We want to sell a floor-standing six-axis robot arm to the companies that build polishing cells for aircraft engine inlet lips. They fit it into their own cells and sell the whole thing on. It should come with a light polishing head, but they must be able to take that off and bolt on tools of up to 90 kg (tool pattern ISO 9409-1-125-6-M10). Reach is 3.1 m from the base axis to the wrist centre, and it has to work all the way round its base. Axis speeds from base to tool: 105, 107, 114, 290, 260 and 280 degrees a second. It should come back to a point within 0.1 mm. If one of the three big axes runs away, it must stop at the end of its travel without wrecking the main structure.

Their floor plates are 1 m square and already drilled for eight M24 anchors: a pair at each corner, 160 mm apart, with the middle of the pair on the diagonal, 486 mm from the centre. Keep the arm under 1,300 kg, and let a fork lift with 100 x 40 mm tines carry it. The cell gives us 400 V three-phase through a separate cabinet, and 7 bar air for the tool through a 14 mm hose at the base. There's grit and spray everywhere, so IP65.

We expect to build 500 a year, and the arm without its cabinet should cost us no more than 30,000 euros. We're a foundry and machine shop. Two things we can't do: heat-treat light-alloy castings, and grind gear teeth. Buy in what we can't make well.

---

**What 90 kg at 3.1 m asks of each axis**

The payload weighs 883 N. Taken as stretched fully level (the link arm stops 5° above that), the flange stands 1,350 + 1,400 + 215 = 2,965 mm from the shoulder axis, so the payload alone asks 2.6 kN m there. With the arm's own weight I estimate 7.5 kN m. At the elbow the payload asks 883 x 1.615 = 1.4 kN m, and at axis 5, 883 x 0.215 = 190 N m.

The shoulder stands 350 mm ahead of the base axis and 675 mm up. Then 350 + 1,350 + 1,400 gives the 3.1 m.

**Holding up the shoulder**

A 22 N m servo through 241 to 1 gives 5.3 kN m before losses, and I rate the axis at 4.3. That can't hold 7.5. A larger drive would do it, but it would work against gravity all day. A counterweight 0.5 m behind the axis would need 4,800 / (9.81 x 0.5) = 980 kg, which the mass limit rules out.

So a hydraulic cylinder pulls on a lug of the link arm, with its oil under two nitrogen accumulators. Bore 70 and rod 32 leave 3,044 mm². At about 74 bar that is 22.5 kN, on a lever of 212 mm at the lower end of travel: 4.8 kN m. The drive is left with an estimated 3.1 kN m at most.

**Reducers and the play we can't grind away**

At 3.1 m, 3 arc minutes of play in a planetary gearbox would be 2.7 mm. I buy cycloidal reducers instead. Their angular-contact bearings also carry axes 1 to 3. Reducer 1 is ordered for 20 kN m of tilt against an estimated 9.3.

We can't grind tooth flanks, so our spur pairs are hobbed and case-hardened in 16MnCr5 and keep 0.16 mm of play. They sit ahead of the reducers, which divide it. On axis 1 that leaves 0.16 / 140 / 49 x 3,100 = 0.07 mm at the wrist centre.

To serve the cost aim, the three main axes share one servo and the three wrist axes another: 1,500 of each a year, instead of six sizes.

**Three wrist motors in a slim forearm**

Three motors at the wrist would be simplest, but a wrist motor is 150 mm across its corners and the forearm's front collar is bored at 192. Only one fits, and it drives axis 6. Motors 4 and 5 stand behind the elbow, where their weight helps to balance the forearm.

Their shafts span 1,070 mm between couplings. A plain steel tube of 30 by 26 would whirl at about 4,200 rpm bare and an estimated 3,700 with its ends, while axis 5 needs 43.3 rpm x 111 = 4,810. I use carbon-fibre tube with mostly lengthwise fibres, estimated at 7,200 rpm with its ends. The elbow motor's input shaft crosses between the two tubes, 3 mm clear of the upper one.

Axes 5 and 6 are driven through nested shafts, mitre gears and a spur pair in each cheek of the fork. The wrist axes are rated at 480, 560 and 380 N m. What axis 5 has beyond 190 N m is for the wrist's weight, acceleration and loads whose centre stands beyond the flange.

**Castings: iron low down, aluminium far out**

A welded column would need many plates round two motor wells, two gear rooms and the cable way. At 500 a year a pattern pays, so the large pieces are cored sand castings, mostly with 2° of draft and 3 mm of stock on machined faces.

Base, column and link arm are ductile iron, which gives stiffness cheaply. Forearm and fork are A356 aluminium, because iron at the same wall would weigh over two and a half times as much at the end of the arm. The swing housing is iron.

We can't heat-treat the aluminium, so its threads are long. The elbow motor's M12 screws engage 26 mm, through a 22 mm wall and into 6 mm bosses. The thread strips at about 26 x 26 x 90 = 61 kN, against 21 to 35 kN of preload at 60 N m, depending on friction.

**Stopping a runaway**

Laden, stretched and at full speed, I estimate 4,290, 3,510 and 1,370 J on axes 1 to 3. Solid stops would pass that to the castings. Instead a polyurethane sleeve takes a bump, and behind it a one-shot steel tube folds: 55 mm at 78 kN takes 4,290 J on axes 1 and 2, and 42 mm at 51 kN takes 2,140 J on axis 3.

Axis 1 turns 370°, and a fixed stop can't allow more than a full turn. Its stop pin therefore drags a slider, which moves 111 mm each way in a slot of the base.

**Cables and air through turning joints**

An outside loop would have to wrap more than once round the base. The harness instead rises through a tube of 108 mm bore in the middle of axis 1, with about 1.1 m hanging free to take the twist. It passes along the shoulder and elbow axes to the forearm.

The air hose goes with it. A sprung retractor pays out what axis 4 winds up, a swivel and a rigid pipe pass axis 5, and a rotary union passes axis 6. The head is an air spindle clamped between two saddles on a flange adapter.

**Keeping grit out**

O-rings, gaskets, flange sealant and lip seals close the oil rooms. The board that reads the motors' position sensors sits in a sealed aluminium box behind the connector panel. The flat sheet covers are laser cut, as their outlines need no tooling.

**Assembly and service**

The base takes its cable tube and stop slider, then the column with reducer 1, bolted from below. Shoulder drive, link arm, balancer and forearm follow. The wrist is built on the bench and slid on, and the two long shafts go in from behind, guided through the forearm's window. Balancer filling, harness, covers, oil and zeroing come next, and the polishing head last.

Each oil room has a filler and a drain. Each axis has a gauge cartridge and a notch for finding zero again. Folded dampers unscrew.

**Check against the brief**

- **90 kg:** inside the rated torque on axis 2 by estimate, 3.1 of 4.3 kN m. On axes 3 and 5 the payload takes 1.4 of 3.3 kN m and 190 of 560 N m, to which the arm's own weight must still be added. To be tested. Without balancer pressure, axis 2 is over its rating at full reach. So that a leak can't drop the arm, the main motors have brakes of 50 N m, where 1.5 x 7,500 / 241 = 47 are needed and 31 would only hold an arm at rest. The controller also stops the robot when motor 2, acceleration apart, gives more than its rated 22 N m. With full pressure it gives 22 x 3,100 / 4,300 = 16 at most; without, the laden arm at full reach takes 31, or 25 where friction helps to hold it. This stop is to be tested with the balancer empty.
- **Reach 3.1 m:** met to the nearest centimetre, 3,095 mm, since the link arm stops 5° above level.
- **All round the base:** met, ±185°.
- **Speeds:** the gearing allows them, at up to 4,300 of 4,500 rpm on the main motors and about 4,960 of 6,000 on the wrist's, with axes 4 and 5 turning together. To be tested laden.
- **Within 0.1 mm:** to be tested from one side, missed when a point is approached from both. With axis 5 upright, the spur pairs of axes 1 and 5 alone leave 0.16 x (3,310 / 140 / 49 + 215 / 86 / 11 + 215 / 57 / 35) = 0.13 mm at the flange. They need less play, through adjustable centres or bought ground gears.
- **Runaway:** not met on axes 1 to 3 if the motor keeps pushing, else to be tested. On axis 1 the damper is fully used, and only the sleeve's 375 J is in reserve; the rated 3.9 kN m, at 318 mm, adds 3,900 / 0.318 x 0.055 = 675 J. At peak torque axis 2 adds 11,000 / 0.22 x 0.055 = 2,750 J and axis 3 adds 7,500 / 0.18 x 0.042 = 1,750 J, each against less than 1,200 J in reserve. Before release all three need stronger crash stops, sized for peak torque and the arm's weight together, and castings to suit. They can't be longer, or the balancer's piston would strike its head and axis 3 would lose travel. An elbow runaway can also damage the hose retractor's plastic shell, so the retractor must be moved clear.
- **Floor plate and anchors:** met, feet about 900 mm square on the given pattern.
- **Under 1,300 kg:** met by estimate, 1,159 kg with the head.
- **Fork lift:** the tines fit, in slots of 110 x 56 mm; how the folded arm balances on them is to be tested.
- **Tool pattern:** met, six M10 on a 125 mm circle, with an 80 mm bore and a 10 mm pin. The polishing head comes off once spindle, air swivel, air union and adapter are unscrewed.
- **400 V supply:** met, all six servos are wound for it.
- **Air:** the 14 mm hose plugs in at the base; the flow at the tool is to be tested, since the rotary union has a passage of only 10 mm. Far out on axis 4 the hose bends on 35 to 40 mm, where 70 is usual, so it is a wearing part. It can burst and whip, so the air inlet has a valve that shuts on excess flow, at some cost in pressure. Whether a break near the wrist shuts it is to be tested, as the long hose throttles the flow. The cable loop at the elbow is also tight, 72 mm against 86. Both bends stay open: the hose clamp and the elbow's cable clips must be moved to give 70 and 86 mm.
- **IP65:** to be tested. It rests on the closed oil rooms, motors, plugs and board box, since the flat covers have no gaskets and the column has drain holes. The motors' order texts must still ask for IP65.
- **30,000 euros:** not costed; drives, reducers and castings must be priced before release. Shared motors, iron castings and flat covers serve it.

The column's tail wall and shoulder ring are thick and may hold shrinkage, so we X-ray the first castings there.

The stronger crash stops with castings to suit, the gears with less play, and the moved retractor, hose clamp and cable clips aren't in the model yet.

design.py (build123d, millimetres) builds the pieces and their assembly, and ends with product, the parts list, where each made piece names the folder of its shop programs. Its other words: bodies: what moves as one, the first standing still; joins: how the copies of a body hold; joints: a tree, each at 0 in the pose drawn; loops: pins that close a linkage; couples: gears, screws, belts and cables; order: each copy with the way it comes from, and how far; show: about six seconds of the product at work; stands: false if it is held, hung or bolted down; mounted: what a wall, door or bench holds; yearly: how many are made in a year; spec: the ratings, loads, sizes and flows of such a product; drives: what moves each axis; tools: tool points with their payload; harnesses: wires and cables with their ends, holds and runs, cut to length. Part 1 of 6:

FILE: design.py
"""Six-axis floor-mounted industrial robot, 90 kg at 3.1 m, with a polishing head.

Each link has its own frame: X forward along the link, Y to the robot's left (the motor side), Z up.
"""

import math
from collections import namedtuple
from functools import cache

from build123d import *


Bolts = namedtuple("Bolts", "size length circle count start")
Ring = namedtuple("Ring", "bore outside width")
Gear = namedtuple("Gear", "module teeth width")
Key = namedtuple("Key", "width height length sunk")
Circlip = namedtuple("Circlip", "bore width lug band hole wide gap")
Pad = namedtuple("Pad", "length width corner")
Cord = namedtuple("Cord", "thickness width depth")
Motor = namedtuple("Motor", "square corners flange body length cap spigot pilot bolts shaft reach key sockets plug")
Reducer = namedtuple("Reducer", "body rim length flange case_bolts output output_bolts bore pins cranks sun ratio race", defaults=[12])  # race: radial room of the main bearings
Damper = namedtuple("Damper", "outside wall length stroke kn")
Stop = namedtuple("Stop", "pin buffer boss damper")

WAYS = {"+X": (1, 0, 0), "-X": (-1, 0, 0), "+Y": (0, 1, 0), "-Y": (0, -1, 0), "+Z": (0, 0, 1), "-Z": (0, 0, -1)}
FLIP = Rot(180, 0, 0)
CONE = None  # in place of a turned step's diameter: straight from the step before it to the step after
ON_FLOOR = (Align.CENTER, Align.CENTER, Align.MIN)


def facing(way, x=0, y=0, z=0):
    """A place on a face: its Z looks out of the metal."""
    return Location(Plane((x, y, z), x_dir=(0, 0, 1) if "X" in way else (1, 0, 0), z_dir=WAYS[way]))


def up(z):
    return Pos(0, 0, z)


def turn(angle):
    return Rot(0, 0, angle)


def polar(radius, angle):
    return radius * math.cos(math.radians(angle)), radius * math.sin(math.radians(angle))


def ring(at, bolts):
    return [at * Pos(*polar(bolts.circle / 2, bolts.start + 360 * k / bolts.count)) for k in range(bolts.count)]


def grid(at, length, width):
    return [at * Pos(i * length / 2, j * width / 2) for i, j in ((1, 1), (-1, 1), (-1, -1), (1, -1))]


def stop_angle(stop, radius):
    """Between the centres of a stop block and a buffer at the end of a range."""
    return 2 * math.degrees(math.asin((BLOCK_FLAT + stop.damper.length + stop.buffer / 2) / 2 / radius)) + OVERTRAVEL


# ---------------------------------------------------------------- axes
SHOULDER_X, SHOULDER_Z = 350, 675
LINK_LENGTH = 1350
ELBOW_OFFSET = 41
FOREARM_LENGTH = 1400
FLANGE_X = 215
POSE = {"A1": -11.5, "A2": -38, "A3": 138, "A4": 84, "A5": 95, "A6": 5}
LIMITS = {"A1": (-185, 185), "A2": (-140, -5), "A3": (-120, 155), "A4": (-350, 350), "A5": (-125, 125), "A6": (-350, 350)}
MASTERING = {"A1": -22.5, "A2": -100, "A3": 55, "A4": 0, "A5": 90, "A6": 0}  # where each cartridge stands over its notch

# ---------------------------------------------------------------- shop standards
PITCH = {3: 0.5, 4: 0.7, 5: 0.8, 6: 1, 8: 1.25, 10: 1.5, 12: 1.75, 16: 2, 20: 2.5, 24: 3}
CLEARANCE = {3: 3.4, 4: 4.5, 5: 5.5, 6: 6.6, 8: 9, 10: 11, 12: 13.5, 16: 17.5, 24: 26}
HEAD = {3: 5.5, 4: 7, 5: 8.5, 6: 10, 8: 13, 10: 16, 12: 18, 16: 24}  # ISO 4762
STOCK = 3  # on cast faces that are machined
CAST_GAP = 4  # between what turns and a face that stays as cast
DRAFT = math.tan(math.radians(2))
LEAD_IN = 0.6
SLIP = 0.04  # off a spigot or shaft that slides into its bore
PRESS = 0.05  # on a ground pin that is pressed into a bored seat
TIGHT = 0.012  # on a shaft under a keyed gear or a bearing (m5), whose housing is H7
SPIGOT_SLIP = 0.16  # off a spigot over 100 across
LIP = 0.8  # by which a seal stands into its track
DRILL_POINT = 140

# ---------------------------------------------------------------- bought drives
SHAFT, SHAFT_END = 17, 16  # the solid shafts of the wrist, and their ends in couplings
SHAFT_KEY = Key(5, 5, 16, 3)  # DIN 6885 A
SHORT_KEY = Key(5, 5, 12, 3)
HEAVY_SHAFT, HEAVY_KEY = 25, Key(8, 7, 18, 4)  # input of reducer 5
MAIN_MOTOR = Motor(190, 240, 14, 186, 260, 150, 180, 4, Bolts(12, 30, 215, 4, 45), 32, 50, Key(10, 8, 32, 5), 170, 28)  # IEC flange FF215
WRIST_MOTOR = Motor(120, 150, 10, 114, 205, 100, 110, 3.5, Bolts(8, 25, 130, 4, 45), SHAFT_END, 34, SHAFT_KEY, 140, 21)  # IEC flange FF130
MOTOR_SHOULDER, MOTOR_CAP = 6, 40
CAP_RIB, CAP_SCREW_HEAD = 9, Ring(3, 7, 4)  # the head's hexagon socket, diameter and height
SOCKET_REACH = 22
REDUCER_1 = Reducer(450, 520, 120, (75, 110), Bolts(12, 55, 488, 16, 11.25), 380, Bolts(16, 50, 330, 12, 15), 124, 72, 130, 156, 49, 26)
REDUCER_2 = Reducer(280, 330, 120, (75, 110), Bolts(12, 55, 306, 16, 11.25), 240, Bolts(16, 50, 186, 12, 15), 0, 48, 63, 21, 241)
REDUCER_3 = Reducer(230, 276, 120, (75, 110), Bolts(10, 60, 254, 16, 11.25), 190, Bolts(12, 45, 156, 12, 15), 0, 44, 54, 18, 221)
REDUCER_4 = Reducer(150, 184, 60, (46, 60), Bolts(6, 25, 168, 12, 15), 124, Bolts(10, 70, 100, 8, 22.5), 46, 30, 0, 64, 29)
REDUCER_5 = Reducer(150, 180, 56, (46, 56), Bolts(6, 25, 166, 16, 11.25), 100, Bolts(8, 60, 80, 10, 18), 0, 12, 0, 34, 11)
REDUCER_6 = Reducer(130, 164, 52, (14, 45), Bolts(6, 40, 148, 12, 15), 116, Bolts(8, 25, 100, 12, 15), 0, 30, 0, 36, 29)
ECCENTRIC, RING_PIN = 1.5, 8
SEAL_LEVEL, BEARING_LEVELS, BEARING_WIDTH = 6, (19, 70), 20
DISC_LEVELS, DISC_WIDTH = (40, 55), 14
PLANET_LEVEL, PLANET_WIDTH = 94, 8
CRANK_JOURNAL, CRANK_CAM, CARRIER_THREAD = 22, 36, 30
INPUT_HUB, INPUT_NECK, SET_SCREW_AT = 44, 36, facing("-X", -22, 0, -20)
CASE_SETBACK = 4  # a reducer's output stands this far out of its case
CASE_RELIEF = 6  # the casting opposite a turning case is faced this far beyond both of its edges

# ---------------------------------------------------------------- gears, bearings, seals
PINION_1, WHEEL_1 = Gear(2.5, 24, 26), Gear(2.5, 112, 22)
ROOT_PINION, ROOT_WHEEL = Gear(2, 18, 18), Gear(2, 57, 16)
CHEEK_PINION, CHEEK_WHEEL = Gear(2, 27, 14), Gear(2, 86, 14)
LARGE_MITRE, SMALL_MITRE = Gear(2.5, 28, 12), Gear(2.5, 20, 11)
BACKLASH = 0.08
MITRE_BACK = 50  # mounting distance
SHAFT_BEARING = Ring(SHAFT, 35, 10)  # 6003
PILOT_BEARING = Ring(SHAFT, 30, 7)  # 6903
TUBE_BEARING = Ring(40, 52, 7)  # 61808
NECK_BEARING = Ring(40, 80, 18)  # 6208
TRUNNION_BEARING = Ring(85, 110, 13)  # 61817
EYE_BEARING = Ring(40, 68, 38)  # NNF 5008, two rows of rollers, sealed
SWING_BEARING = Ring(30, 55, 13)  # 6006
MAIN_MOTOR_BEARING, WRIST_MOTOR_BEARING = NECK_BEARING, Ring(25, 52, 15)
SHAFT_SEAL, INPUT_SEAL, TRUNNION_SEAL, TUBE_SEAL = Ring(SHAFT, 30, 7), Ring(30, 47, 7), Ring(85, 100, 9), Ring(120, 140, 12)  # DIN 3760
SEAL_RAMP, SEAL_RAMP_RISE = 7, 2.5  # a 20 degree cone, which opens a lip as its track is pushed in
CIRCLIP, HEAVY_CIRCLIP = Circlip(16.2, 1, 3.8, 2.3, 1.7, 3.4, 3.3), Circlip(23.9, 1.2, 4.4, 3, 2, 4, 4.2)  # DIN 471 for 17 and 25
INPUT_CIRCLIP = Circlip(55, 2, 7.3, 5.6, 2.5, 6, 8)  # DIN 471 for 58
SHIM = Ring(SHAFT + 0.06, 24, 1)  # DIN 988, under each 17 mm circlip and behind each mitre gear; picked from 0.8 to 1.2 to set the play
NECK_SHIM = Ring(40.06, 50, 1)
# The cheek gears are drawn on, with 10 kN at most, by a stud in the end of their shaft, and pulled off by two screws against that end: no force passes a bearing
END_THREAD, END_THREAD_GRIP, PINION_PULLER, WHEEL_PULLER = 6, 10, Bolts(5, 7, 32, 2, 90), Bolts(6, 14, 60, 2, 90)
COLLAR = 21  # shoulder against a 17 mm inner ring
THIN_CORD, THICK_CORD = Cord(1.5, 2, 1.15), Cord(2, 2.7, 1.5)  # O-rings, and recesses that squeeze them by a quarter
OIL_PLUG = 10  # each oil room has a filler and a drain
CLAMP_HOLE = 6.8  # holes that hold a casting on the machine's table

# ---------------------------------------------------------------- end stops and mastering gauges
# At each end of axes 1 to 3 a polyurethane sleeve and a crash damper lie in series. The sleeve takes a bump; in a runaway the damper folds at a level force, and is renewed.
# Laden, stretched and at rated speed the three axes bring 4290, 3510 and 1370 J, rotors included. A large damper takes 4290 J and its sleeve 375, a small damper 2140 J.
LARGE_STOP, SMALL_STOP = Stop(50, 100, 90, Damper(35, 2.5, 88, 55, 78)), Stop(40, 72, 76, Damper(30, 2, 68, 42, 51))  # axes 1 and 2; axis 3
DAMPER_STUD, DAMPER_CAP = Ring(0, 10, 10), 5
# On axes 2 and 3 a steel block carries both dampers. At the small one's first fold, 63 kN, its shank bears on the forearm with 64 N/mm2.
BLOCK_SHANK, BLOCK_HEAD, BLOCK_BOSS, BLOCK_BACKING = Ring(0, 60, 90), Ring(0, 76, 40), 110, 126
BLOCK_FLAT, BLOCK_LEAN, DAMPER_LEVEL, BLOCK_BOLTS, BLOCK_BOLTS_SUNK = 20, 18, 22, Bolts(10, 140, 28, 2, 0), 11
DAMPER_SEATS = [turn(side * (90 + BLOCK_LEAN)) * facing("+X", BLOCK_FLAT, 0, DAMPER_LEVEL) for side in (1, -1)]  # they lean in, along the chord to the pin
STOP_PIN_SEAT, STOP_PIN_COLLAR, BUFFER_LENGTH = 60, 2, 36
STOP_GAP, OVERTRAVEL = 43, 2  # between the bosses of a pin and a block; degrees past the range at which sleeve and damper meet
GAUGE_THREAD, GAUGE_NOSE, LONG_GAUGE, SHORT_GAUGE, GAUGE_GAP = 8, 6, 22, 10, 2  # a cartridge's nose ends this far from its notch
REFERENCE_PIN, REFERENCE_SEAT = Ring(0, 14, 60), Ring(0, 10, 12)
GAUGE_SPAN = REFERENCE_PIN.width + GAUGE_GAP + LONG_GAUGE  # from a reference pin's seat to its cartridge's
HOLDER, HOLDER_THICKNESS, HOLDER_HEEL, HOLDER_REACH, HOLDER_BOLTS, HOLDER_BOSS = Pad(94, 26, 8), 8, 14, 70, Bolts(5, 16, 14, 2, 0), 32
HOLDER_DOWELS, HOLDER_SLOT = Bolts(4, 16, 16, 2, 90), 5  # they fix the zero, also when a holder is refitted; the second lies in a slot that points to the first

# ---------------------------------------------------------------- base frame
BASE_TOP, DECK_Z, DECK = 245, 190, 26
BASE_RADIUS, BASE_WALL, BASE_RIM, BASE_RIM_HEIGHT = 280, 15, 14, 26
SKIRT_FLATS, SKIRT_DIAGONAL, SKIRT_CORNER, SKIRT_WALL, SKIRT_TOP = 632, 676, 60, 20, 186
FORK_SLOT, FORK_SLOT_SPACING, FORK_SLOT_Z = Pad(56, 110, 12), 464, 129  # for tines of 100 x 40
FOOT, FOOT_AT, FOOT_HEIGHT = Pad(300, 256, 48), 386, 36
ANCHOR_AT, ANCHOR_SPACING, ANCHOR_SEAT = 486, 160, 50
LEG_ROOT, LEG_TOE, LEG_KNEE, LEG_HEIGHT, LEG_WIDTHS = 170, 462, 372, 96, (170, 150)
BOX_X, BOX_WIDTH, BOX_TOP = -370, 330, 242  # connector box
BOX_OPENING, BOX_OPENING_Z, BOX_PASSAGE = Pad(154, 290, 10), 102, Pad(128, 286, 10)
PANEL, PANEL_THICKNESS, PANEL_SCREWS = Pad(196, 316, 10), 3, (176, 294)
PANEL_SEAT = facing("-X", BOX_X, 0, BOX_OPENING_Z)
DECK_SEAT = facing("+Z", z=DECK_Z)
DECK_UNDERSIDE = facing("-Z", z=DECK_Z - DECK)
DRAIN_HOLES, RELIEF_DRAINS = Bolts(8, 0, 490, 4, 45), Bolts(8, 0, 440, 2, 90)
FOOT_HOLES = [facing("+Z", *polar(ANCHOR_AT + 20, 45 + 90 * k), FOOT_HEIGHT + STOCK) for k in range(4)]
CABLE_TUBE, CABLE_TUBE_SEAT, TUBE_PRESS = Ring(108, 120, 198), 18, 0.08
STOP_RADIUS, STOP_TRAVEL = 318, 111  # drag stop of axis 1
SLIDER, SLIDER_FOOT, SLIDER_HORN, SLIDER_HEIGHT, SLIDER_PLAY = Pad(90, 56, 6), 44, (44, 34), 97, 0.4
SLIDER_DAMPER_SEATS = [facing(way, side * SLIDER.length / 2, 0, SLIDER_FOOT / 2) for way, side in (("+X", 1), ("-X", -1))]
STOP_TRACK = Pad(SLIDER.length + 2 * (LARGE_STOP.damper.length + STOP_TRAVEL), SLIDER.width + SLIDER_PLAY, 10.2)
STOP_BEAM, STOP_BEAM_DEPTH = Pad(STOP_TRACK.length + 40, 110, 20), 62  # it lies across the connector box, over the fork slots
STOP_SEAT = facing("+Z", -STOP_RADIUS, 0, BOX_TOP) * turn(90)
STOP_PLATE, STOP_PLATE_THICKNESS = STOP_BEAM._replace(width=112), 12  # the column's stop pin passes 4 mm over it
STOP_PLATE_SCREWS = [at for length in (128, 236) for at in grid(Pos(), length, 80)]  # they stand where the heel of the slider lifts
SUNK_SCREW = Ring(12, 26.9, 35)  # ISO 10642
BASE_CLIP_SEAT = facing("-Z", *polar(165, 240), DECK_Z - DECK)
BASE_EARTHS = [facing("-Z", *polar(185, a), DECK_Z - DECK) for a in (210, 180)]
OIL_DRAIN = facing("-Z", -76, 0, DECK_Z - DECK - STOCK)  # of reducer 1; a hose leads from here to the panel
ELBOW_MOUTH = facing("-X", -26, 0, 13)
TRAY, TRAY_BOLTS, TRAY_SEAT, TRAY_LUG = Ring(0, 576, 2), Bolts(6, 12, 552, 3, 80), facing("-Z", z=12), Pad(56, 24, 10)  # the cable loop of axis 1 glides on it
TRAY_SCREWS = [turn(a) * Pos(TRAY_BOLTS.circle / 2, 0) for a in (TRAY_BOLTS.start, 180, -TRAY_BOLTS.start)]  # none in front, where the loop lies against the wall
GAUGE_1_RADIUS = 385
BASE_REFERENCE = turn(MASTERING["A1"]) * facing("+Z", -GAUGE_1_RADIUS, 0, BOX_TOP)

# ---------------------------------------------------------------- column
# Rows of a sculpted body: x, bottom, top, right side, left side, fullness (0.55 round, 1 nearly square), height of the left side's crest (0 to 1)
HOOD = [(-190, 335, 450, -90, 130, 0.75, 0.35), (-120, 322, 575, -112, 222, 0.75, 0.3), (0, 315, 700, -120, 256, 0.8, 0.25), (120, 322, 788, -120, 236, 0.84, 0.25),
        (240, 378, 840, -116, 194, 0.88, 0.27), (350, 464, 856, -110, 150, 0.9, 0.3), (440, 519, 831, -106, 120, 0.9, 0.4), (492, 564, 786, -100, 102, 0.88, 0.5),
        (519, 612, 738, -90, 86, 0.85, 0.5), (530, 655, 695, -50, 48, 0.8, 0.5)]
TAIL = [(-486, 536, 560, -56, 14, 0.7, 0.5), (-464, 482, 615, -118, 70, 0.82, 0.5), (-405, 452, 642, -132, 140, 0.9, 0.55), (-300, 404, 654, -132, 198, 0.92, 0.55),
        (-180, 345, 656, -132, 216, 0.92, 0.55), (-60, 335, 650, -128, 200, 0.9, 0.5), (60, 345, 610, -100, 150, 0.8, 0.5)]
COLUMN_WALL, FOOT_STOCK = 17, 2  # the stock at the rim; draft adds to it toward the parting plane
DISC_RADIUS, DISC_BOTTOM, DISC_TOP, GEAR_ROOM_TOP = 280, DECK_Z + REDUCER_1.flange[1], 369, 345
COLUMN_FOOT = facing("-Z", z=DISC_BOTTOM)
MOTOR_1_X, MOTOR_1_Z = -PINION_1.module * (PINION_1.teeth + WHEEL_1.teeth) / 2, 372
MOTOR_1_SEAT = facing("+Z", MOTOR_1_X, 0, MOTOR_1_Z) * turn(90)
MOTOR_2_Y, REDUCER_2_Y, MOTOR_WALL = -58, -120, 26
MOTOR_2_SEAT = facing("+Y", SHOULDER_X, MOTOR_2_Y, SHOULDER_Z) * turn(90)
REDUCER_2_SEAT = facing("-Y", SHOULDER_X, REDUCER_2_Y, SHOULDER_Z)
MOTOR_WELLS, MOTOR_PAD = (276, 290), Pad(198, 198, 45)
SHOULDER_RING = 344
WHEEL_1_Z, WHEEL_1_PILOT, WHEEL_1_BOLTS = 317, 3, Bolts(6, 30, 140, 8, 0)
PINION_1_LENGTH, PINION_1_HUB, PINION_WASHER = 54, 50, Ring(13, 44, 6)
TUBE_SEAL_SEAT = facing("-Z", z=GEAR_ROOM_TOP + STOCK)
PIVOT_X, PIVOT_Z, BALANCER_Y = -430, 525, -203
PIN_BOSS, PIN_SEAT, PIN_COLLAR, PIN_SHOULDER = 96, Ring(0, 50, 60), Ring(0, 60, 2), Ring(0, 50, 3)
PIN_OFFSET = EYE_BEARING.width / 2 + PIN_SHOULDER.width + PIN_COLLAR.width  # from the balancer's middle to a boss
PIVOT_SEAT = facing("-Y", PIVOT_X, BALANCER_Y + PIN_OFFSET, PIVOT_Z)
PIVOT_RIB = Pad(80, 16, 5)  # across the hollow end of the tail, in the plane of the balancer's pull
STOP_2_RADIUS, STOP_2_ANGLE, GAUGE_2_RADIUS, GAUGE_2_ANGLE = 220, 177, 200, 30
COLUMN_BUFFER, COLUMN_BLOCK = facing("-Z", STOP_RADIUS, 0, DISC_BOTTOM - FOOT_STOCK), REDUCER_2_SEAT * turn(STOP_2_ANGLE) * Pos(STOP_2_RADIUS, 0)
SLOT_COVER, SLOT_COVER_SCREWS, CABLE_WINDOW, COVER_THICKNESS = Pad(210, 170, 20), (184, 130), Pad(156, 144, 24), 2
SLOT_COVER_SEAT = facing("-Y", 10, -136, 478)
SLOT_GROMMET, SLOT_GROMMET_AT, SLOT_WIDTH = Ring(33, 38, COVER_THICKNESS), Pos(54, -48), 34  # it stands in the window's corner, and keeps the harness off both edges
HOOD_CLIP_SEAT, COLUMN_CLIP_SEAT = facing("+Y", 232, -40, 610), facing("+Z", 97, -187, 376)  # beside motor 2, and before the slot cover
COLUMN_OIL_HOLES = [MOTOR_2_SEAT * Pos(*polar(120, a), -STOCK) for a in (0, 90, 180, 270)] + [facing("+Z", x, -195, DISC_TOP - 8) for x in (-60, 0)]
COLUMN_CLAMP_HOLES = [facing("-Z", *polar(271, a), DISC_BOTTOM) for a in (85, 112, 245, 290)]
# A gauge's place: Z runs along its cartridge to the notch, X along its holder
COLUMN_GAUGES = [facing("-Z", -GAUGE_1_RADIUS, 0, BOX_TOP + GAUGE_SPAN) * turn(180), REDUCER_2_SEAT * turn(-MASTERING["A2"] - GAUGE_2_ANGLE) * Pos(GAUGE_2_RADIUS, 0, -LONG_GAUGE - GAUGE_GAP) * turn(80)]
TAIL_HOLES = [facing("+Z", *at) for at in ((-345, 0, 650), (-345, 100, 642), (-265, 140, 640))]  # for the user's equipment
TAIL_DRAINS = [facing("-Z", at.position.X, at.position.Y, z) for at, z in zip(TAIL_HOLES, (428, 435, 403))]
WELL_DRAINS = [Pos(MOTOR_1_X, 0) * facing("-Z", *polar(130, a), 407) for a in (155, 163, 197, 205)]
COLUMN_DRAINS, DRAIN_SPOT = TAIL_DRAINS + WELL_DRAINS, 12  # each starts on a spot face in the tail's sloping underside

# ---------------------------------------------------------------- link arm
LINK_PARTING, LINK_WALL = -275, 18
BEAM = [(70, -146, 146, -350, -248, 0.92, 0.5), (180, -160, 160, -352, -232, 0.92, 0.55), (300, -158, 156, -350, -174, 0.93, 0.65), (450, -149, 146, -342, -156, 0.94, 0.72),
        (700, -134, 132, -330, -152, 0.94, 0.72), (950, -121, 120, -324, -158, 0.94, 0.72), (1100, -115, 114, -322, -174, 0.93, 0.65), (1200, -114, 114, -322, -202, 0.92, 0.55),
        (1290, -116, 116, -324, -218, 0.9, 0.5)]
Hub = namedtuple("Hub", "x radius seat back reducer")
REDUCER_3_Y = -95
HUBS = [Hub(0, 172, REDUCER_2_Y - REDUCER_2.flange[1], -362, REDUCER_2), Hub(LINK_LENGTH, 142, REDUCER_3_Y - REDUCER_3.flange[1], -336, REDUCER_3)]
HUB_WALL, HUB_PILOT, HUB_OPENING, HUB_RELIEF = 26, 3, 220, 110
HUB_CAP, HUB_CAP_HEIGHT, HUB_CAP_CONE, HUB_CAP_BOLTS = Ring(70, 256, 2), 24, (200, 120), Bolts(6, 12, 238, 6, 0)
CRANK_X, CRANK_Z = polar(215, 101)  # the balancer's lug
CRANK_SEAT = facing("+Y", CRANK_X, BALANCER_Y - PIN_OFFSET, CRANK_Z)
RIB, RIB_LINE = 30, [(-130, 90), (1240, 90), (1200, 122), (330, 172), (CRANK_X + 10, CRANK_Z + 36), (CRANK_X - 36, CRANK_Z + 15)]
STOP_3_RADIUS, STOP_3_ANGLE = 180, 151
GAUGE_3_RADIUS, GAUGE_3_ANGLE, GAUGE_3_Y = 277, 174, -79
LINK_BUFFERS = [facing("+Y", 0, REDUCER_2_Y - STOP_GAP) * turn(-STOP_2_ANGLE - end - way * stop_angle(LARGE_STOP, STOP_2_RADIUS)) * Pos(STOP_2_RADIUS, 0) for end, way in zip(LIMITS["A2"], (-1, 1))]
ELBOW_BUFFER = facing("+Y", LINK_LENGTH, REDUCER_3_Y - STOP_GAP) * turn(-STOP_3_ANGLE) * Pos(STOP_3_RADIUS, 0)
STOP_HORN, STOP_HORN_AT, STOP_HORN_HALF, STOP_HORN_POCKET = Pad(148, 100, 49), 24, 42, Ring(0, 70, 54)
LINK_STOPS = [*((seat, LARGE_STOP) for seat in LINK_BUFFERS), (ELBOW_BUFFER, SMALL_STOP)]
SERVICE_COVER, SERVICE_SCREWS, SERVICE_WINDOW = Pad(250, 104, 24), (226, 64), Pad(200, 76, 20)
LINK_WINDOW = facing("-Y", LINK_LENGTH / 2, -337)
LINK_EARTH, LINK_CLIP_SEAT = (LINK_WINDOW * Pos(x, y, -159) for x, y in ((60, -14), (-50, -20)))  # on the far wall, behind the window
LINK_REFERENCES = [facing("+Y", 0, REDUCER_2_Y - REFERENCE_PIN.width) * Pos(*polar(GAUGE_2_RADIUS, GAUGE_2_ANGLE)),
                   facing("+Y", LINK_LENGTH, GAUGE_3_Y - GAUGE_SPAN) * Pos(*polar(GAUGE_3_RADIUS, -GAUGE_3_ANGLE))]
LINK_PAD = facing("+Y", 830, -150, 0)  # for the user's hose
LINK_CLAMP_HOLES = Bolts(8, 0, 70, 2, 90)

# ---------------------------------------------------------------- forearm; its X is axis 4
ARM_REAR, ARM_FRONT, ARM_WALL, ARM_END_WALL = -160, 990, 10, 22
ARM = [(ARM_REAR - STOCK, -148, 148, -72, 72, 0.98, 0.5), (-80, -152, 158, -78, 70, 0.95, 0.5), (40, -150, 160, -84, 70, 0.9, 0.5), (200, -138, 142, -88, 84, 0.8, 0.5),
       (420, -118, 120, -94, 94, 0.68, 0.5), (640, -105, 106, -101, 101, 0.6, 0.5), (850, -110, 110, -109, 109, 0.57, 0.5), (970, -111, 111, -111, 111, 0.57, 0.5)]
WRIST_DIAMETER, ARM_COLLAR, ARM_MOUTH = 228, 36, 192
MOTOR_3_Y, MOTOR_3_FACE, ELBOW_RING = 62, MAIN_MOTOR.corners + 4, 288
MOTOR_3_SEAT = facing("+Y", 0, MOTOR_3_Y, ELBOW_OFFSET) * turn(-90)
MOTOR_3_BOLTS, MOTOR_3_BOSS = MAIN_MOTOR.bolts._replace(length=40), Ring(0, 26, 6)  # bosses inside the motor wall give each screw over two diameters of thread
REDUCER_3_SEAT = facing("-Y", 0, REDUCER_3_Y, ELBOW_OFFSET)
OIL_WALL = (22, 36)  # depths under that seat
SHAFT_OFFSET = ROOT_PINION.module * (ROOT_PINION.teeth + ROOT_WHEEL.teeth) / 2
REAR_MOTOR_SEATS = [facing("-X", ARM_REAR, 0, SHAFT_OFFSET), facing("-X", ARM_REAR, 0, -SHAFT_OFFSET) * turn(-90)]
WRIST_SEAT = facing("+X", ARM_FRONT)
WRIST_BOLTS, WRIST_BOLTS_SUNK = Bolts(8, 110, 210, 12, 15), 44
ARM_BLOCK = REDUCER_3_SEAT * turn(STOP_3_ANGLE + 180 + sum(LIMITS["A3"]) / 2) * Pos(STOP_3_RADIUS, 0)  # opposite the middle of the pin's sweep
ARM_BLOCK_RIB = Pad(16, 76, 7)  # it ties the block's backing to the far wall, between the drive shafts
ARM_GAUGE = facing("-Y", 0, GAUGE_3_Y, ELBOW_OFFSET) * turn(GAUGE_3_ANGLE + MASTERING["A3"]) * Pos(GAUGE_3_RADIUS, 0)
ARM_WINDOW = facing("-Y", 745, -112)  # over the plugs of motor 6 and their clip
ARM_CLIP_SEAT, ARM_CLIP_RIB = facing("-Y", 668, -58, -18), Pad(24, 94, 8)
ARM_LUG = 34  # bosses on top, for the cable clips and the user's hose
ARM_LUGS = [facing("+Z", x, 0, z) for x, z in ((370, 140), (-132, 186), (240, 158))]
ARM_GROMMET_SEAT, ARM_GROMMET = facing("+Z", 256, -44, 139), Ring(16, 32, 18)
ARM_PADS = [facing(way, x, side * y) for way, side in (("+Y", 1), ("-Y", -1)) for x, y in ((290, 95), (450, 101), (900, 111))]  # for the user's equipment
ARM_EARS = [facing("-X", ARM_REAR + 8, 82, side * 123) for side in (-1, 1)]  # to clamp the casting by, far from where the hose winds round it
ARM_OIL_HOLES = [facing("+Z", 0, REDUCER_3_Y + 17, ELBOW_OFFSET + ELBOW_RING / 2 - 4), facing("-Z", 0, REDUCER_3_Y + 17, -150)]

# ---------------------------------------------------------------- wrist
PLATE_REAR, PLATE_FRONT, PLATE_SPIGOT = ARM_FRONT - FOREARM_LENGTH, -370, 4
PLATE_FACES = [facing("+X", PLATE_FRONT + PLATE_SPIGOT), facing("-X", PLATE_REAR - PLATE_SPIGOT)]
ROOT_FRONT, ROOT_NOSE, ROOT_NOSE_RADIUS, ROOT_ROOM, ROOT_SCREW_SEAT, ROOT_PLUG_X = -238, 195, 19, 194, -276, -338
ROOT_OIL_HOLES = [turn(a) * facing("+Y", 0, WRIST_DIAMETER / 2, ROOT_PLUG_X) for a in (0, 180)]
PLATE_BOLTS, PLATE_BOLTS_SUNK = Bolts(6, 45, 211, 4, 30), 7  # they keep the wrist shut when it is off the arm
GAUGE_4_X, GAUGE_5_RADIUS = -257, 118
ROOT_GAUGE = turn(MASTERING["A4"]) * facing("+X", ROOT_NOSE / 2, 0, GAUGE_4_X)
FORK_REAR = -260
REDUCER_4_SEAT = facing("-X", FORK_REAR)
WHEEL_4_X, WHEEL_5_X, WHEEL_4_BORE = -328, -348, 58  # front faces
WHEEL_4_HUB, WHEEL_4_RECESS, INPUT_4_TIP = 14, 78, 4.5  # the wheel covers the carrier's screws, so it slides onto its key after them, under a circlip
TUBE_BODY, TUBE_BORE, TUBE_MOUTH, TUBE_NOSE, SHAFT_NOSE = 44, 25, 31, 32, 21
CENTRE_BODY, CENTRE_END = 20, 28
COUPLING, END_FLOAT = Ring(SHAFT_END, 28, 58), 1  # of motor 6; it runs in oil
JAW_HUB, JAW_GAP, JAW_FLOAT, JAW_SLIT, JAW_SCREW_AT = Ring(SHAFT_END, 32, 20), 10, 1, 1.2, facing("+Y", -11, 4, 8)
DRIVE_TUBE, STUB_GRIP, STUB_COLLAR = Ring(26, 30, 0), 26, 5
CROSS_X = -CHEEK_PINION.module * (CHEEK_PINION.teeth + CHEEK_WHEEL.teeth) / 2
CHEEK_INNER, CHEEK_FLOOR, CHEEK_RIM = 55, 96, 130
CHEEK_RADII, CHEEK_WALL = (106, 44), 12
CHEEK_FACE, CHEEK_FACE_X = Pad(sum(CHEEK_RADII) - CROSS_X + 13, 2 * CHEEK_RADII[0] + 12, 32), (CHEEK_RADII[0] - CHEEK_RADII[1] + CROSS_X) / 2
THROAT_RADIUS, THROAT_ROOM, FORK_FLANGE, FORK_FLANGE_LENGTH = 47, 77, 146, 33
NECK_WAY = Ring(70, 75, 10)  # cored, and bored for the mitre gears to pass the bearing's shoulder
NECK_PLAY = 0.2  # carrier 4 always seats on the fork; the mitre gears are shimmed with the spacer pushed back against it, where their thrust keeps it
NECK_SPACER = Ring(72, NECK_BEARING.outside - 0.1, CROSS_X - MITRE_BACK - NECK_BEARING.width - FORK_REAR - NECK_PLAY)
YOKE = [(-234, -58, 58, -58, 58, 0.56, 0.5), (-212, -51, 51, -50, 50, 0.56, 0.5), (-188, -51, 51, -49, 49, 0.56, 0.5), (-163, -57, 57, -49, 49, 0.58, 0.5), (-143, -74, 74, -48, 48, 0.62, 0.5),
        (-120, -82, 82, -45, 45, 0.7, 0.5)]  # its bottom and top lie along axis 5
CHEEK_SEATS = [facing("+Y"), facing("-Y")]
CHEEK_SCREWS = [Pos(x, 0) * Pos(*polar(r - CHEEK_WALL / 2, a)) for x, r, angles in ((0, CHEEK_RADII[0], (-120, -72, -24, 24, 72, 120)), (CROSS_X, CHEEK_RADII[1], (130, 230))) for a in angles]
COVER_RIM, COVER_CROWN, COVER_INSET, COVER_WALL = 6, 14, 32, 6
COVER_OIL_HOLES = [Pos(x, 0, COVER_CROWN) for x in (54, -84)]
GASKET, GASKET_GAP = 1, 0.8  # free, and under the tightened cover
FORK_EARS = [facing("+Y", 0, 77) * turn(MASTERING["A5"] + a) * Pos(GAUGE_5_RADIUS, 0) for a in (0, 180)]  # the first takes a cartridge; the casting is clamped by both
RETAINER, RETAINER_BOLTS, RETAINER_FLAT = Ring(31, 56, 2), Bolts(4, 10, 46, 3, 60), 21  # the flat clears reducer 5
GEAR_LEVEL, GEAR_HUB, SHAFT_TIP = 114, 32, 4
GEAR_END = GEAR_LEVEL + CHEEK_WHEEL.width
TRUNNION_PILOT, TRUNNION_COLLAR, TRUNNION_BOLTS = TRUNNION_SEAL.bore - 2 * SEAL_RAMP_RISE, 92, Bolts(5, 55, 69, 6, 30)
TRUNNION_BEARING_Y, TRUNNION_SEAL_Y = 71, 60
BEARING_FLOAT = 1  # behind the outer rings of the tube and trunnion bearings, which slide as the aluminium grows
SWING_RADIUS, SWING_HALF, SWING_ROOM = 56, MITRE_BACK + HUB_PILOT, 57
SWING_BUFFER, SWING_BUFFER_THICKNESS, SWING_BUFFER_SUNK = Pad(34, 60, 11), 10, 4  # they meet the fork's throat 2 degrees past the range
SWING_BUFFER_SEATS = [facing(way, 68, 0, z) for way, z in (("+Z", 33), ("-Z", -33))]
SWING_NECK = [(15, -38, 38, -50, 50, 0.85, 0.5), (68, -37, 37, -50, 50, 0.85, 0.5), (100, -46, 46, -51, 51, 0.7, 0.5), (118, -64, 64, -52, 52, 0.62, 0.5), (138, -79, 79, -64, 64, 0.58, 0.5)]
SWING_BEARING_X = 54
FLANGE, FLANGE_SPIGOT, FLANGE_RECESS = Ring(80, 160, 20), 70, 8  # ISO 9409-1-125-6-M10: 80 H7, 160 h8
TOOL_BOLTS, TOOL_PIN = Bolts(10, 20, 125, 6, 0), Ring(0, 10, 20)
TOOL_PIN_AT, TOOL_PIN_SLOT = Pos(0, TOOL_BOLTS.circle / 2), 12  # the adapter's spigot centres it, so it takes the pin in a radial slot
REDUCER_6_SEAT = facing("-X", FLANGE_X - FLANGE.width)
SWING_FRONT = FLANGE_X - FLANGE.width - REDUCER_6.flange[1]
SWING_OIL_HOLES = [facing(way, SWING_FRONT - 9, 0, side * REDUCER_6.rim / 2) for way, side in (("+Z", 1), ("-Z", -1))]
SWING_GAUGE = facing("-Y", 204, -FLANGE.outside / 2 - GAUGE_GAP - SHORT_GAUGE + HOLDER_THICKNESS)  # its cartridge goes in from the holder's outer side

# ---------------------------------------------------------------- balancer
EYE_RADIUS, EYE_LENGTH, EYE_SHANK, EYE_THREAD, EYE_THREAD_LENGTH = 46, 66, 44, 24, 30
EYE_PITCH, EYE_WIDTH = 2, 40
EYE_NIPPLE, NIPPLE_STUD = facing("-X", -EYE_RADIUS), Ring(0, 6, 5.5)  # it feeds the groove round the bearing's outer ring
BARREL, BARREL_START, BARREL_PILOT = Ring(70, 104, 340), 86, 4  # the piston stays clear of the head with the damper of axis 2 fully folded
CAP_BOLTS, HEAD_BOLTS = Bolts(8, 35, 90, 6, 0), Bolts(8, 65, 90, 6, 0)
ROD, PISTON_LENGTH, PISTON_GAP = 32, 48, 487  # from the rod's eye to the piston's back
ROD_WIPER, ROD_LAND, ROD_NECK, SPANNER_HOLE = Ring(32, 42, 5), Ring(33, 42, 4), Ring(0, 28, 16), 8
ROD_SEAL, ROD_GROOVE, PISTON_SEAL, BARREL_CORD = Ring(32, 42, 7), 8, Ring(60, 70, 7), Cord(3, 4, 2.4)  # grooves to ISO 5597
GLAND, GLAND_BOLTS = Ring(32.04, 72, 10), Bolts(6, 20, 57, 6, 30)
GUIDE_RING, GUIDE_LEVELS, PISTON_PLAY = Ring(67, 70, 10), (2.5, 25.5), 0.6
PISTON_BODY, PISTON_HUB = 38, 44  # the length that runs in the barrel; across the hub before it, which enters the oil room in a runaway
PISTON_SEAL_LEVEL = (PISTON_BODY - PISTON_SEAL.width) / 2
BREATHER = facing("-Z", -29, 0, EYE_LENGTH)
HEAD_START, HEAD_THICKNESS = BARREL_START + BARREL.width - BARREL_PILOT, 52
HEAD_OUTLINE, HEAD_CORNER = [(-55, -55), (55, -55), (68, 80), (68, 140), (-80, 140), (-80, 80)], 14
PORTS, PORT_THREAD, PORT_LEVEL, OIL_ROOM = [(47, 116), (-66, 116)], 18, 21, Ring(0, 60, 26)
ACCUMULATOR = Ring(0, 112, 200)
# Filled to 48 bar with the link arm upright, it stands at 74 bar with the arm level and pulls with 4800 N m against 7500 of weight and payload.
# The drive is left 3100 N m at most, in any pose, laden or empty.
GAS_BAR, PEAK_BAR, BURST_BAR = 42, 92, 140

# ---------------------------------------------------------------- cable clips
TRUNK_BUNDLE, ARM_BUNDLE, REAR_BUNDLE, SMALL_BUNDLE, AIR_HOSE = 38, 30, 17, 14, 14
CLIP_BAND, CLIP_WIDTH, CLIP_LINER, CLIP_LEGS, CLIP_TAB = 1, 15, 1.8, 2.2, 10
TALL_POST, SHORT_POST, POST_STUD = 80, 35, 10

# ---------------------------------------------------------------- dress pack, on the right of forearm and wrist
# A sprung retractor pays out the 500 mm of hose that axis 4 winds round the forearm. A clamp on the fork takes the pull, and a swivel on axis 5 feeds a rigid pipe.
RETRACTOR_SEAT = facing("-Y", 335, -104, -8)  # the centre of its round end
RETRACTOR_RADIUS, RETRACTOR_LENGTH, RETRACTOR_HEIGHT, RETRACTOR_WALL, RETRACTOR_BEND = 102, 277, 36, 7, 83
RETRACTOR_SCREWS = [Pos(255, 42), Pos(255, -42), Pos(*polar(RETRACTOR_RADIUS + 4, 135))]
RETRACTOR_INLET = facing("-X", 90, RETRACTOR_RADIUS + 6, RETRACTOR_HEIGHT / 2)
RETRACTOR_ANCHOR = facing("-X", RETRACTOR_LENGTH - RETRACTOR_WALL, RETRACTOR_BEND, RETRACTOR_HEIGHT / 2)
RETRACTOR_OUTLET = facing("+X", RETRACTOR_LENGTH, -RETRACTOR_BEND, RETRACTOR_HEIGHT / 2)
TRUMPET_BORE, TRUMPET_FLARE, TRUMPET_WALL, OUTLET_FLARE, CLAMP_FLARE = 18, 80, 3, 43, 66  # the last two in degrees
HOSE_CLAMP_SEAT, HOSE_CLAMP_LUG = facing("-Y", -172, -CHEEK_RIM), Pad(38, 18, 4)
HOSE_CLAMP, HOSE_CLAMP_LEVEL, HOSE_CLAMP_CAP, HOSE_CLAMP_BOLTS = Pad(20, 44, 4), 48, 18, Bolts(6, 80, 32, 2, 90)
HOSE_CLAMP_EYE = facing("+X", z=HOSE_CLAMP_LEVEL)
SWIVEL_SEAT, SWIVEL_BOSS, SWIVEL_BOLTS = up(COVER_CROWN + 2), 68, Bolts(5, 10, 52, 2, 135)
SWIVEL_FLANGE, SWIVEL_RING, SWIVEL_LEVELS = Ring(0, 62, 4), Ring(24, 40, 24), (22, 46)  # of its outlet and its inlet
FITTING, FITTING_REACH = Ring(AIR_HOSE + 0.1, 22, 16), 38  # the pipe is shut in between two of these sockets, and slides in their O-rings
AIR_PIPE, AIR_PIPE_FLOAT, AIR_PIPE_ANGLE = Ring(AIR_HOSE - 2, AIR_HOSE, 200), 0.5, -10  # it passes beside the cartridge of axis 6
AIR_PIPE_AT = CHEEK_SEATS[1] * up(CHEEK_RIM + GASKET_GAP) * SWIVEL_SEAT * turn(AIR_PIPE_ANGLE) * facing("+X", FITTING_REACH - FITTING.width, 0, SWIVEL_LEVELS[0])

# ---------------------------------------------------------------- connector panel
MOTOR_SOCKET, MOTOR_SOCKET_AT, MOTOR_SOCKET_SCREWS, MODULE_PITCH = Pad(36, 132, 3), (-50, 0), (32, 148), 21
MOTOR_SOCKET_DEPTH, CABLE_GLAND = 40, Ring(0, 17, 14)
MOTOR_GLANDS = [Pos(0, (2.5 - k) * MODULE_PITCH, -MOTOR_SOCKET_DEPTH) * FLIP for k in range(6)]
DATA_SOCKET, DATA_SOCKET_AT, SOCKET_DEPTH = 20, (-50, 116), 12
EARTH_STUD_AT, AIR_PORT_AT, DRAIN_PORT_AT = (-50, -112), (20, -128), (20, 128)
# The earth stud is locked to the panel by two nuts on contact washers. Each conductor has a further nut of its own: two inside, the cell's outside.
EARTH_STUD, EARTH_STUD_OUT, EARTH_NUT, LUG_THICKNESS = Ring(0, 6, 45), 18, Ring(6, 10, 5.2), 1
CONTACT_WASHER, LUG_WASHER = Ring(6.4, 11, 0.7), Ring(6.4, 14, 1.3)
BOARD, BOARD_SCREWS, BOARD_THICKNESS, BOARD_STANDOFF = Pad(200, 66, 3), [Pos(x, y) for x in (-94.5, -39, 39, 94.5) for y in (-28, 28)], 1.6, 16
BOARD_BOX, BOARD_BOX_AT, BOARD_BOX_HEIGHT, BOARD_BOX_WALL, BOARD_BOX_FLOOR = Pad(224, 90, 20), (27, 0), 27, 9, 4
BOARD_BOX_SCREWS = [Pos(x, side * (BOARD_BOX.width - BOARD_BOX_WALL) / 2) for x in (-90, -30, 30, 90) for side in (-1, 1)]
BOARD_SOCKET, BOARD_SOCKETS = Ring(16, 19, 10), [Pos(26 * k, 20) for k in range(-3, 4)]  # M12 to IEC 61076-2-101: the data link, then axes 1 to 6

# ---------------------------------------------------------------- polishing head; Z leaves the flange
ADAPTER = Ring(0, 160, 20)
SPINDLE, SPINDLE_HEIGHT, SPINDLE_ENDS = Ring(0, 70, 0), 68, (-190, 185)
SADDLE, SADDLE_BOLTS, SADDLE_GAP = Pad(110, 70, 2), (90, 44), 2
MOP, MOP_AT, MOP_WASHER = Ring(16, 190, 40), 225, Ring(17, 50, 3)
UNION_HUB, UNION_RING, UNION_START = Ring(ADAPTER.outside - 0.08, 176, 30), Ring(176.1, 200, 30), 1  # a rotary union takes the air over axis 6
UNION_ARM, UNION_ARM_WIDTH, UNION_ELBOW = SWING_GAUGE * Pos(0, -34), 22, 84
UNION_OUTLET = turn(15) * facing("-Y", UNION_HUB.outside / 2 - 4, -10, 48)


# ================================================================ features
CUTS = []  # the machined features of the pieces built so far, in order


def spun(points, rounds=()):
    """A solid of revolution about Z from (radius, z) points; rounds: (index of a point, radius)."""
    with BuildPart() as solid:
        with BuildSketch(Plane.XZ) as half:
            Polygon(*points, align=None)
            for index, radius in rounds:
                fillet(half.vertices().sort_by_distance((*points[index], 0))[0], radius)
        revolve(axis=Axis.Z)
    return solid.part


def sleeve(bore, outside, z0, z1):
    return spun([(bore / 2, z0), (outside / 2, z0), (outside / 2, z1), (bore / 2, z1)])


def boss(diameter, depth, top=STOCK, edge=3):
    """A cast boss under a face, growing with its draft."""
    return spun([(0, -depth), (diameter / 2 + (depth + top) * DRAFT, -depth), (diameter / 2, top), (0, top)], [(2, edge)])


def screw_boss(size, root=3, edge=2):
    """A cast boss that stands on a wall, with draft and a radius at its root."""
    foot = size.outside / 2 + size.width * DRAFT
    return spun([(0, -root), (foot + root, -root), (foot + root, 0), (foot, 0), (size.outside / 2, size.width), (0, size.width)], [(3, root), (4, edge)])


def plinth(pad, depth, top=STOCK, draft=DRAFT):
    """A cast pad under a face, growing with its draft."""
    with BuildPart() as solid:
        for z, more in ((-depth, (depth + top) * draft), (top, 0)):
            with BuildSketch(Plane.XY.offset(z)):
                RectangleRounded(pad.length + 2 * more, pad.width + 2 * more, pad.corner + more)
        loft(ruled=True)
    return solid.part


def lug(x, z, pad, y0, y1):
    """A cast ear that straddles the parting plane y = 0."""
    return [facing(way, x, y, z) * plinth(pad, abs(y), top=0) for way, y in (("-Y", y0), ("+Y", y1))]


def slab(pad, z0, z1):
    with BuildPart() as solid:
        with BuildSketch(Plane.XY.offset(z0)):
            RectangleRounded(*pad)
        extrude(amount=z1 - z0)
    return solid.part


def cut(kind, name, places, tool, **sizes):
    places = places if isinstance(places, list) else [places]
    add([place * tool for place in places], mode=Mode.SUBTRACT, clean=False)
    CUTS.append(dict(kind=kind, name=name, places=places, **sizes))

def faced(name, places, diameter, hole=0, stock=STOCK):
    """A round face, open in the middle over the diameter hole."""
    cut("face", name, places, sleeve(hole, diameter, 0, stock + 30), d=diameter, hole=hole, stock=stock)


def milled(name, places, pad, hole=0, stock=STOCK):
    """An oblong face."""
    cut("pad", name, places, slab(pad, 0, stock + 10), pad=pad, hole=hole, stock=stock)


def bored(name, places, diameter, depth, hole=0, lead=LEAD_IN):
    """A flat-bottomed bore with a lead-in, opened from the diameter hole."""
    r = diameter / 2
    mouth = [(r, -lead), (r + lead, 0), (r + lead, 0.01)] if lead else [(r, 0.01)]
    cut("bore", name, places, spun([(0, -depth), (r, -depth), *mouth, (0, 0.01)]), d=diameter, depth=depth, hole=hole, lead=lead)


def drill_tip(diameter):
    return diameter / 2 / math.tan(math.radians(DRILL_POINT / 2))


def drilled(name, places, diameter, depth, above=0.01, ream=False):
    r = diameter / 2
    cut("hole", name, places, spun([(0, -depth - drill_tip(diameter)), (r, -depth), (r, above), (0, above)]), d=diameter, depth=depth, above=above, ream=ream)


def counterbored(name, places, size, depth):
    """Room for the head of a cap screw."""
    diameter = HEAD[size] + 1
    cut("counterbore", name, places, sleeve(0, diameter, -depth, 0.01), d=diameter, depth=depth, above=0.01)


def spot_faced(name, places, diameter, above):
    """A flat in a slope, on which a drill starts square."""
    cut("counterbore", name, places, sleeve(0, diameter, 0, above), d=diameter, depth=0, above=above)


def countersunk(name, places, screw, depth):
    """A clearance hole with a 90 degree seat for the screw's head."""
    r, head = CLEARANCE[screw.bore] / 2, screw.outside / 2
    cut("sunk hole", name, places, spun([(0, -depth), (r, -depth), (r, r - head), (head, 0), (0, 0)]), d=2 * r, depth=depth, above=0, countersink=screw.outside)


def tapped(name, places, size, grip, depth=None, above=0.01, pitch=None):
    """A thread, plain at its major diameter, that runs two pitches past the screw's grip, in a hole drilled two more."""
    pitch = pitch or PITCH[size]
    core, length = round(size - pitch + 0.01, 1), grip + 2 * pitch
    depth = depth or length + 2 * pitch
    points = [(0, -depth - drill_tip(core)), (core / 2, -depth), (core / 2, -length), (size / 2, -length), (size / 2, above), (0, above)]
    cut("thread", name, places, spun(points), d=core, size=size, pitch=pitch, length=length, depth=depth, above=above)


def slotted(name, places, length, width, depth):
    """A round-ended slot along X."""
    with BuildPart() as tool:
        with BuildSketch(Plane.XY.offset(-depth)):
            SlotOverall(length, width)
        extrude(amount=depth + 1)
    cut("slot", name, places, tool.part, length=length, width=width, depth=depth)


def pocketed(name, places, pad, depth):
    cut("pocket", name, places, slab(pad, -depth, 1), pad=pad, depth=depth)


def sealed_bore(name, at, diameter, depth, cord):
    """A cored pilot bore, with the recess for an O-ring at its mouth."""
    cored = diameter - 2 * STOCK
    bored(f"{name} O-ring", at, diameter + 2 * cord.width, cord.depth, hole=cored, lead=0)
    bored(name, at * up(-cord.depth), diameter, depth - cord.depth, hole=cored)


def key_place(diameter, z):
    """On a shaft along Z, at the middle of a key on its +X side."""
    return facing("+X", diameter / 2, 0, z)


def keyseat(key, diameter, *levels):
    slotted("keyseat", [key_place(diameter, z) for z in levels], key.length, key.width, key.sunk)


def keyway(key, bore, z0, z1):
    reach = bore / 2 + key.height - key.sunk + 0.3
    cut("keyway", "keyway", Pos(0, -key.width / 2, z0), Solid.make_box(reach, key.width, z1 - z0), width=key.width, reach=reach, z0=z0, z1=z1)


def grooved(diameter, outside, z0, z1):
    cut("groove", "groove", Pos(), sleeve(diameter, outside + 2, z0, z1), d=diameter, outside=outside, z0=z0, z1=z1)


def contour(steps, start, side, edge):
    """(radius, z, arc) points along steps of (diameter, end[, radius at that end]); side is 1 outside, -1 in a bore. Every proud corner is chamfered."""
    points = []
    for k, (diameter, end, *nose) in enumerate(steps):
        for z, other, way in () if diameter is CONE else ((start, k - 1, 1), (end, k + 1, -1)):
            beside = steps[other][0] if 0 <= other < len(steps) else -side * math.inf
            drop = 0 if beside is CONE else side * (diameter - beside) / 2
            arc = nose[0] if nose and way < 0 else 0
            size = arc or min(edge, drop / 2, (end - start) / 3)
            corner = [(diameter / 2 - side * size, z, arc), (diameter / 2, z + way * size, 0)]
            points += corner[::way] if drop > 0.2 and diameter else [(diameter / 2, z, 0)]
        start = end
    return points


def turned(outside, inside=None, start=0, edge=LEAD_IN):
    """A turned body along Z, from its steps outside and in the bore."""
    outer = contour(outside, start, 1, edge)
    inner = contour(inside or [(0, outside[-1][1])], start, -1, edge)
    points = outer + inner[::-1]
    with BuildSketch(Plane.XZ) as half:
        with BuildLine():
            for a, b in zip(points, points[1:] + points[:1]):
                RadiusArc(a[:2], b[:2], -b[2]) if b[2] else Line(a[:2], b[:2])
        make_face()
    revolve(half.sketch.faces(), axis=Axis.Z)
    CUTS.append(dict(kind="turn", name="contour", places=[], outer=outer, inner=inner if inside else []))


def flank(gear, teeth):
    """(radius, half angle of the tooth in degrees) up a 20 degree involute flank, from the root to the tip."""
    pitch, pressure = gear.module * teeth / 2, math.radians(20)
    base, root, tip = pitch * math.cos(pressure), pitch - 1.25 * gear.module, pitch + gear.module
    half = (math.pi * gear.module / 2 - BACKLASH) / 2 / pitch + math.tan(pressure) - pressure
    low = max(base, root)
    radii = [root] * (root < base) + [low, (low + tip) / 2, tip + 0.2]
    return [(r, math.degrees(half - math.tan(roll) + roll)) for r in radii for roll in [math.acos(min(base / r, 1))]]


def tooth_gap(gear, teeth):
    """The gap between two teeth, about +X."""
    left = [polar(r, 180 / teeth - half) for r, half in flank(gear, teeth)]
    right = [(x, -y) for x, y in left]
    with BuildSketch() as gap:
        with BuildLine():
            Polyline(*left[-3::-1], *right[:-2])
            ThreePointArc(*right[-3:])
            Polyline(right[-1], (right[-1][0] + gear.module, 0), left[-1])
            ThreePointArc(*left[-3:])
        make_face()
    return gap.face()


def tip_diameter(gear):
    return gear.module * (gear.teeth + 2)


def hobbed(gear, z0):
    """Spur teeth from z0 up; a tooth stands on +X."""
    gap = Solid.extrude(up(z0 - 0.01) * tooth_gap(gear, gear.teeth), (0, 0, gear.width + 0.02))
    cut("teeth", "teeth", [turn(360 * (k + 0.5) / gear.teeth) for k in range(gear.teeth)], gap, gear=gear, z0=z0)


def section(x, z0, z1, y0, y1, full, crest, parting, lean):
    """The outline across X: four quarters that lean in from the parting plane."""
    edges = []
    for y, ridge, ends in ((y1, z0 + (z1 - z0) * crest, (z0, z1)), (y0, (z0 + z1) / 2, (z1, z0))):
        for z, way in zip(ends, (1, -1)):
            rise = (y - parting) * full
            draft = math.copysign(min(abs(rise) * lean, abs(ridge - z) / 2), ridge - z)
            poles = [(x, parting, z), (x, parting + rise, z + draft), (x, y, ridge + (z + draft - ridge) * full), (x, y, ridge)]
            edges.append(Edge.make_bezier(*poles[::way]))
    return Wire(edges)


def even(rows, count=18):
    """Rows at even steps, on curves that pass through the given ones and never overshoot them."""
    steps = [math.hypot(b[0] - a[0], max(abs(v - u) for u, v in zip(a[1:5], b[1:5]))) for a, b in zip(rows, rows[1:])]
    rates = [[(v - u) / h for u, v in zip(a, b)] for a, b, h in zip(rows, rows[1:], steps)]
    slopes = [rates[0], *([2 * p * q / (p + q) if p * q > 0 else 0 for p, q in zip(a, b)] for a, b in zip(rates, rates[1:])), rates[-1]]
    out = []
    for i in range(count):
        s, k = i * sum(steps) / (count - 1), 0
        while k < len(steps) - 1 and s > steps[k]:
            s, k = s - steps[k], k + 1
        t, h = s / steps[k], steps[k]
        out.append([(1 + 2 * t) * (1 - t) ** 2 * a + t * (1 - t) ** 2 * h * p + t * t * (3 - 2 * t) * b + t * t * (t - 1) * h * q for a, b, p, q in zip(rows[k], rows[k + 1], slopes[k], slopes[k + 1])])
    return out


def steepness(rows, k, i):
    a, b = rows[max(k - 1, 0)], rows[min(k + 1, len(rows) - 1)]
    return math.hypot(1, (b[i] - a[i]) / (b[0] - a[0]))


def sculpted(rows, wall=0, parting=0):
    """A smooth body along X that draws from a mould parted at y = parting; with wall, the room inside it."""
    rows = even([(r[0], *(r[i] + wall * steepness(rows, k, i) * (1 if i % 2 else -1) for i in range(1, 5)), *r[5:]) for k, r in enumerate(rows)])
    return Solid.make_loft([section(*r, parting, DRAFT * max(steepness(rows, k, 1), steepness(rows, k, 2))) for k, r in enumerate(rows)])


def motor_seat(name, at, motor, wall, wet=False, bosses=0):
    """Over an oil room it has an O-ring and blind threads; else they run through the wall and the height of its bosses."""
    if wet:
        sealed_bore(f"{name} spigot", at, motor.spigot, wall + 1, THIN_CORD)
    else:
        bored(f"{name} spigot", at, motor.spigot, wall + 1, hole=motor.spigot - 2 * STOCK)
    tapped(f"{name} screws", ring(at, motor.bolts), motor.bolts.size, motor.bolts.length - motor.flange if wet else wall + bosses + 1)


def reducer_seat(name, at, reducer, face):
    """Face, pilot bore and threads for the case of a reducer."""
    bolts, cored = reducer.case_bolts, reducer.body - 2 * STOCK
    faced(f"{name} face", at, face, hole=cored - 2)
    sealed_bore(f"{name} pilot", at, reducer.body, reducer.length - reducer.flange[1] + 1, THICK_CORD)
    tapped(f"{name} screws", ring(at, bolts), bolts.size, bolts.length - reducer.flange[1] + reducer.flange[0])
